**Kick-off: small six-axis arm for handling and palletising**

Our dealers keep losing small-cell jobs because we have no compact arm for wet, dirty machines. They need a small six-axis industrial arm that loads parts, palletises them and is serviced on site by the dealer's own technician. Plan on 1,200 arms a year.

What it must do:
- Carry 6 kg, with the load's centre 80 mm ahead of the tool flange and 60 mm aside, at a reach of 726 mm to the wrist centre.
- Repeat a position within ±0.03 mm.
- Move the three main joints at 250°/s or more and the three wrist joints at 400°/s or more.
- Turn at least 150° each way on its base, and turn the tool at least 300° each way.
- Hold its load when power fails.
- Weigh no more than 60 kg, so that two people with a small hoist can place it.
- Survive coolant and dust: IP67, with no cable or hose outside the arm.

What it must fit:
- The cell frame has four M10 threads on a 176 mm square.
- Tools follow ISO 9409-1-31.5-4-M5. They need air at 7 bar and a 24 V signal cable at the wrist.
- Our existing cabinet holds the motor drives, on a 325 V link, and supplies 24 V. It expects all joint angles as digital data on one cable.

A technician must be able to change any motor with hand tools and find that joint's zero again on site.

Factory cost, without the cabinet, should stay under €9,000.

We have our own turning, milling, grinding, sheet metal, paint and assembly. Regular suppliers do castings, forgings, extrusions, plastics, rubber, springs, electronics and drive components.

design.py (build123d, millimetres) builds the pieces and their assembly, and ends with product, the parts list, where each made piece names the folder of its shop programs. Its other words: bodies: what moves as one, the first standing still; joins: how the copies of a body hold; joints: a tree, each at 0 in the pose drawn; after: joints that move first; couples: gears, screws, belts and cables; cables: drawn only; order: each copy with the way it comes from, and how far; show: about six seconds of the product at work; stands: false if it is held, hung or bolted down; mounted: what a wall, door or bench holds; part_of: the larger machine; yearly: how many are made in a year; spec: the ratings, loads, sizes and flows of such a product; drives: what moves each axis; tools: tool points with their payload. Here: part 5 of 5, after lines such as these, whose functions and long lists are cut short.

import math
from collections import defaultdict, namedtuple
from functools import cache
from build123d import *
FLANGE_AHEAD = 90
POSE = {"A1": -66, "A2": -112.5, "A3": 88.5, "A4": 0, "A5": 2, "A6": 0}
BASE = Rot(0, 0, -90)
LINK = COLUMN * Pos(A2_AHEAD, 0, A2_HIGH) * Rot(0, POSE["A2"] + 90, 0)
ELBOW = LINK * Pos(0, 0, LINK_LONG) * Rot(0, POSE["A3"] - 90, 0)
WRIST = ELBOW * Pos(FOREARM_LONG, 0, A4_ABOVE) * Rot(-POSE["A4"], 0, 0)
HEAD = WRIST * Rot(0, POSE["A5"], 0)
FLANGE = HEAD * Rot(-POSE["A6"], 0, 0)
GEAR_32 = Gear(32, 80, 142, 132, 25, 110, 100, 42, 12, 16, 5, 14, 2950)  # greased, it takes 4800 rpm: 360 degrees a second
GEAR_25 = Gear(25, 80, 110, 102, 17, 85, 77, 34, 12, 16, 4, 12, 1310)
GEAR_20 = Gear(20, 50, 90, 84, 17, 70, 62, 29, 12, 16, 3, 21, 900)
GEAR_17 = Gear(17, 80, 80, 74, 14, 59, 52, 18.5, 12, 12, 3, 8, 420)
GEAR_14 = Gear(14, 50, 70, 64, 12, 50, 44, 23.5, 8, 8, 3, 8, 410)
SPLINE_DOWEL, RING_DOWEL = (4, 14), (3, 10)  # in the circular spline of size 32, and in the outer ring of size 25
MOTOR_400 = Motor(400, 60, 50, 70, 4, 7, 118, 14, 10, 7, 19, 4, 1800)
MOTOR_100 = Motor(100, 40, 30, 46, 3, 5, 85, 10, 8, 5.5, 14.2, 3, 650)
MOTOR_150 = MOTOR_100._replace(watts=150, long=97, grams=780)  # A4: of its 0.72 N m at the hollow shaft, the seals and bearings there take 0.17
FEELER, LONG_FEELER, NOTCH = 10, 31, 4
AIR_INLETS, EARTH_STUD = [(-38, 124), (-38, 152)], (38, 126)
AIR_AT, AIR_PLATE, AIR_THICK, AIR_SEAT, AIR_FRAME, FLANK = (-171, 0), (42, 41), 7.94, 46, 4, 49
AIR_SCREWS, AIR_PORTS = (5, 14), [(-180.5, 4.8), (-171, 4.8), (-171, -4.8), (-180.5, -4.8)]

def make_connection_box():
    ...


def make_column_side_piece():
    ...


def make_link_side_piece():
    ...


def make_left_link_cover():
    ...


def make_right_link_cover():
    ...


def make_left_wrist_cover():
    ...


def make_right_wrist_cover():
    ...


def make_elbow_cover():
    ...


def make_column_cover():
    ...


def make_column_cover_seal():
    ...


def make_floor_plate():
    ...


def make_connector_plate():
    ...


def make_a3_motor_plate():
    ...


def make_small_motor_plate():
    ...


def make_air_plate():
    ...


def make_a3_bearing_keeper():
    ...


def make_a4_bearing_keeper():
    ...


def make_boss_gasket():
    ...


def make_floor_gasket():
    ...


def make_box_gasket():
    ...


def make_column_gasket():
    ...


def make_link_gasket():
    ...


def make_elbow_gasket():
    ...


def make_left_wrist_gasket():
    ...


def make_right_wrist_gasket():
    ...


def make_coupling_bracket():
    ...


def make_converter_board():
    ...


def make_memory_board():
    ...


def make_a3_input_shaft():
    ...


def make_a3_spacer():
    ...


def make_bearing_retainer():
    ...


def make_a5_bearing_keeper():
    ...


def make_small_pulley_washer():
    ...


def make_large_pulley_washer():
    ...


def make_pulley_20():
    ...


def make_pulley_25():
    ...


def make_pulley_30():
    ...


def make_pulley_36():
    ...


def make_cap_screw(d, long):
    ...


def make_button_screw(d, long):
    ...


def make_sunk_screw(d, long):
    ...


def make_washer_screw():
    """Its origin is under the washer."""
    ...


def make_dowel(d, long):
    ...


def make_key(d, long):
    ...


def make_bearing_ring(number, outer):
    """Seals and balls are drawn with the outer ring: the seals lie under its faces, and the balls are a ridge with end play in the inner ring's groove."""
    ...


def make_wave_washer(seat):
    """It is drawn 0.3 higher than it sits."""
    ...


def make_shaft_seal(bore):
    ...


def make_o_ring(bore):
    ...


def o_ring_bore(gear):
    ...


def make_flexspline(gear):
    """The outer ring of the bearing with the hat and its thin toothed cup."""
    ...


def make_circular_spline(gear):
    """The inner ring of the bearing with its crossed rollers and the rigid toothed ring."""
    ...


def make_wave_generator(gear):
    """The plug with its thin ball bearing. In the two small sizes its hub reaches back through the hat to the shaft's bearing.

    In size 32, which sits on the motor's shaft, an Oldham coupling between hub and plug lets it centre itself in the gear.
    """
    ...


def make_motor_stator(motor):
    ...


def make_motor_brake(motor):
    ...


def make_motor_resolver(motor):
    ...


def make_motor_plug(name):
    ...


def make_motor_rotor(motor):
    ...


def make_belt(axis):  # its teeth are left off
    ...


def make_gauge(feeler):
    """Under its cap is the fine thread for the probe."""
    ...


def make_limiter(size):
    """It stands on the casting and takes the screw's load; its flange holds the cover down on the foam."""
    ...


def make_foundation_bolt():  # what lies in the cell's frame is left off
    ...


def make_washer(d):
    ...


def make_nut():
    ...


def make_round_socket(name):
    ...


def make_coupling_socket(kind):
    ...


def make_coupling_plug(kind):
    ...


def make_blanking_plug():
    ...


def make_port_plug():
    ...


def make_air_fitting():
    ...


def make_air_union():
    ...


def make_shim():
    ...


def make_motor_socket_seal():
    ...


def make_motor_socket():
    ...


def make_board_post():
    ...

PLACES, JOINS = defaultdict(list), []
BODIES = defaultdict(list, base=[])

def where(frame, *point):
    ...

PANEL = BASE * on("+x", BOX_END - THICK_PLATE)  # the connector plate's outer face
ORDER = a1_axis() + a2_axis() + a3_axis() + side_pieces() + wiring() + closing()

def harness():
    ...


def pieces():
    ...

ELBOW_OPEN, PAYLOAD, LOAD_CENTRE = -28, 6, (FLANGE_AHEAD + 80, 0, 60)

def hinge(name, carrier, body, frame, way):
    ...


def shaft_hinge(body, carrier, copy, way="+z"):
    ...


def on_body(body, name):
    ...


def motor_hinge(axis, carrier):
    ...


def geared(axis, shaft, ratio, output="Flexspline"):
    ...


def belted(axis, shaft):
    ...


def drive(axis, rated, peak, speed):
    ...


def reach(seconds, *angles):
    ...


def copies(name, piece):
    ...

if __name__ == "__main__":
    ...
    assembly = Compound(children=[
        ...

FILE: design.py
        *copies("Resolver 100 W", make_motor_resolver(MOTOR_100)),  # Resolver 100 W
        *copies("Rotor 100 W", make_motor_rotor(MOTOR_100)),  # Rotor 100 W
        *copies("Motor plug", make_motor_plug("Motor plug")),  # Motor plug
        *copies("Large motor plug", make_motor_plug("Large motor plug")),  # Large motor plug
        *copies("Resolver plug", make_motor_plug("Resolver plug")),  # Resolver plug
        *copies("Small motor plate", make_small_motor_plate()),  # Small motor plate
        *copies("A5 belt", make_belt("A5")),  # A5 belt
        *copies("Small pulley washer", make_small_pulley_washer()),  # Small pulley washer
        *copies("Pulley 30", make_pulley_30()),  # Pulley 30
        *copies("A6 belt", make_belt("A6")),  # A6 belt
        *copies("Air plate", make_air_plate()),  # Air plate
        *copies("Port plug", make_port_plug()),  # Port plug
        *copies("Air fitting", make_air_fitting()),  # Air fitting
        *copies("Round socket", make_round_socket("Round socket")),  # Round socket
        *copies("Blanking plug", make_blanking_plug()),  # Blanking plug
        *copies("Gauge cartridge", make_gauge(FEELER)),  # Gauge cartridge
        *copies("Long gauge cartridge", make_gauge(LONG_FEELER)),  # Long gauge cartridge
        *copies("Wave washer 37", make_wave_washer(37)),  # Wave washer 37
        *copies("Flexspline 20", make_flexspline(GEAR_20)),  # Flexspline 20
        *copies("Circular spline 20", make_circular_spline(GEAR_20)),  # Circular spline 20
        *copies("Wave generator 20", make_wave_generator(GEAR_20)),  # Wave generator 20
        *copies("A4 bearing keeper", make_a4_bearing_keeper()),  # A4 bearing keeper
        *copies("Washer screw", make_washer_screw()),  # Washer screw
        *copies("Pulley 36", make_pulley_36()),  # Pulley 36
        *copies("Stator 150 W", make_motor_stator(MOTOR_150)),  # Stator 150 W
        *copies("Brake 150 W", make_motor_brake(MOTOR_150)),  # Brake 150 W
        *copies("Resolver 150 W", make_motor_resolver(MOTOR_150)),  # Resolver 150 W
        *copies("Rotor 150 W", make_motor_rotor(MOTOR_150)),  # Rotor 150 W
        *copies("A4 belt", make_belt("A4")),  # A4 belt
        *copies("Wave washer 21", make_wave_washer(21)),  # Wave washer 21
        *copies("A3 input shaft", make_a3_input_shaft()),  # A3 input shaft
        *copies("Flexspline 25", make_flexspline(GEAR_25)),  # Flexspline 25
        *copies("Circular spline 25", make_circular_spline(GEAR_25)),  # Circular spline 25
        *copies("Wave generator 25", make_wave_generator(GEAR_25)),  # Wave generator 25
        *copies("O-ring 25", make_o_ring(o_ring_bore(GEAR_25))),  # O-ring 25
        *copies("A3 bearing keeper", make_a3_bearing_keeper()),  # A3 bearing keeper
        *copies("Shim", make_shim()),  # Shim
        *copies("Shaft seal 16", make_shaft_seal(16)),  # Shaft seal 16
        *copies("A3 spacer", make_a3_spacer()),  # A3 spacer
        *copies("Pulley 25", make_pulley_25()),  # Pulley 25
        *copies("Stator 400 W", make_motor_stator(MOTOR_400)),  # Stator 400 W
        *copies("Brake 400 W", make_motor_brake(MOTOR_400)),  # Brake 400 W
        *copies("Resolver 400 W", make_motor_resolver(MOTOR_400)),  # Resolver 400 W
        *copies("Rotor 400 W", make_motor_rotor(MOTOR_400)),  # Rotor 400 W
        *copies("A3 motor plate", make_a3_motor_plate()),  # A3 motor plate
        *copies("Pulley 20", make_pulley_20()),  # Pulley 20
        *copies("A3 belt", make_belt("A3")),  # A3 belt
        *copies("Large pulley washer", make_large_pulley_washer()),  # Large pulley washer
        *copies("Link side piece", make_link_side_piece()),  # Link side piece
        *copies("Column side piece", make_column_side_piece()),  # Column side piece
        *copies("Column gasket", make_column_gasket()),  # Column gasket
        *copies("Coupling bracket", make_coupling_bracket()),  # Coupling bracket
        *copies("Power coupling socket", make_coupling_socket("power")),  # Power coupling socket
        *copies("Power coupling plug", make_coupling_plug("power")),  # Power coupling plug
        *copies("Signal coupling socket", make_coupling_socket("signal")),  # Signal coupling socket
        *copies("Signal coupling plug", make_coupling_plug("signal")),  # Signal coupling plug
        *copies("Box gasket", make_box_gasket()),  # Box gasket
        *copies("Connection box", make_connection_box()),  # Connection box
        *copies("Connector plate", make_connector_plate()),  # Connector plate
        *copies("Motor socket", make_motor_socket()),  # Motor socket
        *copies("Motor socket seal", make_motor_socket_seal()),  # Motor socket seal
        *copies("Data socket", make_round_socket("Data socket")),  # Data socket
        *copies("Probe socket", make_round_socket("Probe socket")),  # Probe socket
        *copies("Air union", make_air_union()),  # Air union
        *copies("Vent plug", make_blanking_plug()),  # Vent plug
        *copies("Earth nut", make_nut()),  # Earth nut
        *copies("Washer M5", make_washer(5)),  # Washer M5
        *copies("Board post", make_board_post()),  # Board post
        *copies("Converter board", make_converter_board()),  # Converter board
        *copies("Memory board", make_memory_board()),  # Memory board
        *copies("Floor gasket", make_floor_gasket()),  # Floor gasket
        *copies("Floor plate", make_floor_plate()),  # Floor plate
        *copies("Column cover seal", make_column_cover_seal()),  # Column cover seal
        *copies("Boss gasket", make_boss_gasket()),  # Boss gasket
        *copies("Column cover", make_column_cover()),  # Column cover
        *copies("Link gasket", make_link_gasket()),  # Link gasket
        *copies("Left link cover", make_left_link_cover()),  # Left link cover
        *copies("Right link cover", make_right_link_cover()),  # Right link cover
        *copies("Elbow gasket", make_elbow_gasket()),  # Elbow gasket
        *copies("Elbow cover", make_elbow_cover()),  # Elbow cover
        *copies("Left wrist gasket", make_left_wrist_gasket()),  # Left wrist gasket
        *copies("Left wrist cover", make_left_wrist_cover()),  # Left wrist cover
        *copies("Right wrist gasket", make_right_wrist_gasket()),  # Right wrist gasket
        *copies("Right wrist cover", make_right_wrist_cover()),  # Right wrist cover
        *copies("Limiter M3", make_limiter(3)),  # Limiter M3
        *copies("Limiter M4", make_limiter(4)),  # Limiter M4
        *copies("Washer M10", make_washer(10)),  # Washer M10
        *copies("Foundation bolt", make_foundation_bolt()),  # Foundation bolt
        *copies("Bearing 686 inner ring", make_bearing_ring("686", outer=False)),  # Bearing 686 inner ring
        *copies("Bearing 686 outer ring", make_bearing_ring("686", outer=True)),  # Bearing 686 outer ring
        *copies("Bearing 688 inner ring", make_bearing_ring("688", outer=False)),  # Bearing 688 inner ring
        *copies("Bearing 688 outer ring", make_bearing_ring("688", outer=True)),  # Bearing 688 outer ring
        *copies("Bearing 6001 inner ring", make_bearing_ring("6001", outer=False)),  # Bearing 6001 inner ring
        *copies("Bearing 6001 outer ring", make_bearing_ring("6001", outer=True)),  # Bearing 6001 outer ring
        *copies("Bearing 6801 inner ring", make_bearing_ring("6801", outer=False)),  # Bearing 6801 inner ring
        *copies("Bearing 6801 outer ring", make_bearing_ring("6801", outer=True)),  # Bearing 6801 outer ring
        *copies("Bearing 6805 inner ring", make_bearing_ring("6805", outer=False)),  # Bearing 6805 inner ring
        *copies("Bearing 6805 outer ring", make_bearing_ring("6805", outer=True)),  # Bearing 6805 outer ring
        *copies("Bearing 6816 inner ring", make_bearing_ring("6816", outer=False)),  # Bearing 6816 inner ring
        *copies("Bearing 6816 outer ring", make_bearing_ring("6816", outer=True)),  # Bearing 6816 outer ring
        *copies("Bearing 6906 inner ring", make_bearing_ring("6906", outer=False)),  # Bearing 6906 inner ring
        *copies("Bearing 6906 outer ring", make_bearing_ring("6906", outer=True)),  # Bearing 6906 outer ring
        *copies("Bearing retainer", make_bearing_retainer()),  # Bearing retainer
        *copies("A5 bearing keeper", make_a5_bearing_keeper()),  # A5 bearing keeper
        *copies("Button screw M3x6", make_button_screw(3, 6)),  # Button screw M3x6
        *copies("Button screw M3x12", make_button_screw(3, 12)),  # Button screw M3x12
        *copies("Button screw M3x20", make_button_screw(3, 20)),  # Button screw M3x20
        *copies("Button screw M4x6", make_button_screw(4, 6)),  # Button screw M4x6
        *copies("Button screw M4x8", make_button_screw(4, 8)),  # Button screw M4x8
        *copies("Button screw M4x12", make_button_screw(4, 12)),  # Button screw M4x12
        *copies("Dowel 3x10", make_dowel(*RING_DOWEL)),  # Dowel 3x10
        *copies("Dowel 4x14", make_dowel(*SPLINE_DOWEL)),  # Dowel 4x14
        *copies("Dowel 6x16", make_dowel(6, 16)),  # Dowel 6x16
        *copies("Key 2x6", make_key(8, 6)),  # Key 2x6
        *copies("Key 2x8", make_key(8, 8)),  # Key 2x8
        *copies("Key 4x10", make_key(12, 10)),  # Key 4x10
        *copies("Painted screw M4x16", make_cap_screw(4, 16)),  # Painted screw M4x16
        *copies("Pin 2x16", make_dowel(2, 16)),  # Pin 2x16
        *copies("Sunk screw M3x8", make_sunk_screw(3, 8)),  # Sunk screw M3x8
        *copies("Screw M2x8", make_cap_screw(2, 8)),  # Screw M2x8
        *copies("Screw M3x6", make_cap_screw(3, 6)),  # Screw M3x6
        *copies("Screw M3x8", make_cap_screw(3, 8)),  # Screw M3x8
        *copies("Screw M3x10", make_cap_screw(3, 10)),  # Screw M3x10

        *copies("Screw M3x16", make_cap_screw(3, 16)),  # Screw M3x16
        *copies("Screw M3x22", make_cap_screw(3, 22)),  # Screw M3x22
        *copies("Screw M3x25", make_cap_screw(3, 25)),  # Screw M3x25
        *copies("Screw M4x6", make_cap_screw(4, 6)),  # Screw M4x6
        *copies("Screw M4x8", make_cap_screw(4, 8)),  # Screw M4x8
        *copies("Screw M4x12", make_cap_screw(4, 12)),  # Screw M4x12
        *copies("Screw M4x20", make_cap_screw(4, 20)),  # Screw M4x20
        *copies("Screw M4x25", make_cap_screw(4, 25)),  # Screw M4x25
        *copies("Screw M5x8", make_cap_screw(5, 8)),  # Screw M5x8
        *copies("Screw M5x10", make_cap_screw(5, 10)),  # Screw M5x10
        *copies("Screw M5x16", make_cap_screw(5, 16)),  # Screw M5x16
        *copies("Screw M5x20", make_cap_screw(5, 20)),  # Screw M5x20
        *copies("Screw M5x25", make_cap_screw(5, 25)),  # Screw M5x25
        *copies("Screw M5x30", make_cap_screw(5, 30)),  # Screw M5x30
        *copies("Screw M5x35", make_cap_screw(5, 35)),  # Screw M5x35
        *copies("Screw M5x75", make_cap_screw(5, 75)),  # Screw M5x75
        *copies("Screw M6x20", make_cap_screw(6, 20)),  # Screw M6x20
    ])

product = {
    "name": "Six-axis industrial arm, 6 kg, 726 mm",
    "yearly": 1200,
    "pieces": pieces(),
    "bodies": dict(BODIES),
    # Screws that clamp metal and have no locking patch are set with thread locker; those of the plastic covers and the earth lugs go in dry. Threads that pass a wall, and the machined
    # joints that have no gasket (side pieces, gear and motor flanges, head plate, air plate) get liquid sealant, which holds nothing and is not listed
    # "press" on a bearing's ring is a light fit; the rings that float behind a wave washer have none
    "joins": JOINS,
    # The ranges are the controller's. Just beyond those of A1, A2, A3 and A5 the link meets a buffer, which is changed after a crash.
    "joints": [hinge("A1", "base", "column", BASE, "-z"),
               hinge("A2", "column", "link", LINK, "+y") | {"after": {"A3": ELBOW_OPEN - POSE["A3"]}},  # with the elbow bent, the wrist would reach the base first
               hinge("A3", "link", "elbow", ELBOW, "+y"),
               hinge("A4", "elbow", "wrist", WRIST, "-x"), hinge("A5", "wrist", "head", HEAD, "+y"), hinge("A6", "head", "flange", FLANGE, "-x"),
               motor_hinge("A1", "base"), motor_hinge("A2", "link"), motor_hinge("A3", "link"), motor_hinge("A4", "elbow"), motor_hinge("A5", "wrist"), motor_hinge("A6", "wrist"),
               shaft_hinge("A3 input", "link", "A3 input shaft-1"), shaft_hinge("A4 input", "elbow", "Wave generator 20-1"), shaft_hinge("A5 input", "wrist", "A5 input shaft-1"),
               shaft_hinge("A6 input", "head", "A6 input shaft-1", "-z"), shaft_hinge("A6 cross", "head", "A6 cross shaft-1")],
    "couples": [geared("A1", "A1 rotor", GEAR_32.ratio), geared("A2", "A2 rotor", GEAR_32.ratio),
                geared("A3", "A3 input", -GEAR_25.ratio), geared("A4", "A4 input", -GEAR_20.ratio),
                geared("A5", "A5 input", -GEAR_17.ratio), geared("A6", "A6 input", GEAR_14.ratio + 1, "Circular spline"),
                {"follows": "A6 cross", "drive": "A6 input", "ratio": 1, "between": [on_body("A6 cross", "Mitre"), on_body("A6 input", "Mitre")]},
                belted("A3", "A3 input"), belted("A4", "A4 input"), belted("A5", "A5 input"), belted("A6", "A6 cross")],
    "drives": [drive("A1", 150, 350, 360), drive("A2", 150, 350, 300), drive("A3", 82, 170, 360),
               drive("A4", 17, 55, 450), drive("A5", 15, 35, 450), drive("A6", 7, 23, 540) | {"with": "A5"}],
    "tools": [{"on": "Tool flange-1", "at": where(FLANGE, FLANGE_AHEAD, 0, 0), "payload_kg": PAYLOAD}],
    # The cabinet, which is left out, holds the six servo drives and the two-channel stop circuit; that cuts the drives and lets the brakes close.
    # Motors: 325 V link, through the motor socket (contacts 10 A) and one orange cable each, of six thin-walled ETFE cores: three phases, earth and the brake's pair.
    # A1 to A3 peak at 9, 9 and 7.8 A, on 0.75 mm2 in a cable of 6.5; A4 at 4.2 A, and A5 and A6 at 3 A, on 0.34 mm2 in a cable of 5, through the power coupling (5 A).
    # Each ends in a screw-locked plug of its own, apart from the resolver's.
    # Brakes: 24 V from the cabinet's brake outputs, 0.4 A each at most, on that pair.
    # Resolvers and winding sensors: one green cable of four pairs each, to their inputs on the converter board, which excites them with 1.1 V rms at 8 kHz;
    # those of A4 to A6 and the tool's cable pass the signal coupling.
    # Converter board: 24 V, 0.3 A through its own fuse, and its data link, from the data socket; the zeroing probe's socket (5 V, behind a diode and a fuse) and the memory board (5 V) hang on it.
    # Tool: 24 V, 2 A and signals from the user socket to the wrist's socket (black); air at 7 bar to the air plate (blue).
    # The valve option is left out, so one of the four air ports has a hose; all are plugged until a tool is fitted
    # Earth (yellow): ring lugs on the stud, whose toothed washers bite bare metal, lead to the motor socket, the base and the column.
    # A core in each orange cable earths its motor, and so the link that carries it.
    # Between its ties the harness lies in a greased, woven sleeve, which is left off; in A4 its cores lie loose in the sleeve, and are drawn as cables
    "cables": harness(),
    "order": ORDER,
    "show": [reach(1.2, -100, -50, 70, 0, 70, 0), reach(0.5, -100, -38, 72, 0, 56, 90), reach(1.2, -20, -95, 75, 90, -60, -120),
             reach(1.2, 30, -45, 80, 0, 55, 200), reach(1.0, -30, -100, 30, -100, -70, -160), reach(0.9, *POSE.values())],
    "stands": False,
    "mounted": ["Base-1"],
    "part_of": "robot cell",  # the foundation bolts go into its frame
    "spec": {"grams": 53000, "ip": 67, "mates": [["Tool flange-1", "PCD 31.5"], ["Base-1", "holes 176"]],
             "loads": [{"on": "Tool flange-1", "newtons": round(9.81 * PAYLOAD), "way": [0, 0, -1], "at": where(FLANGE, *LOAD_CENTRE)}],
             "flows": [{"of": "air", "bar": 7, "in": where(PANEL, *AIR_INLETS[0], -9), "out": where(WRIST, AIR_PORTS[0][0], AIR_SEAT + AIR_THICK / 2, AIR_PORTS[0][1]), "bore": 2}]},
}
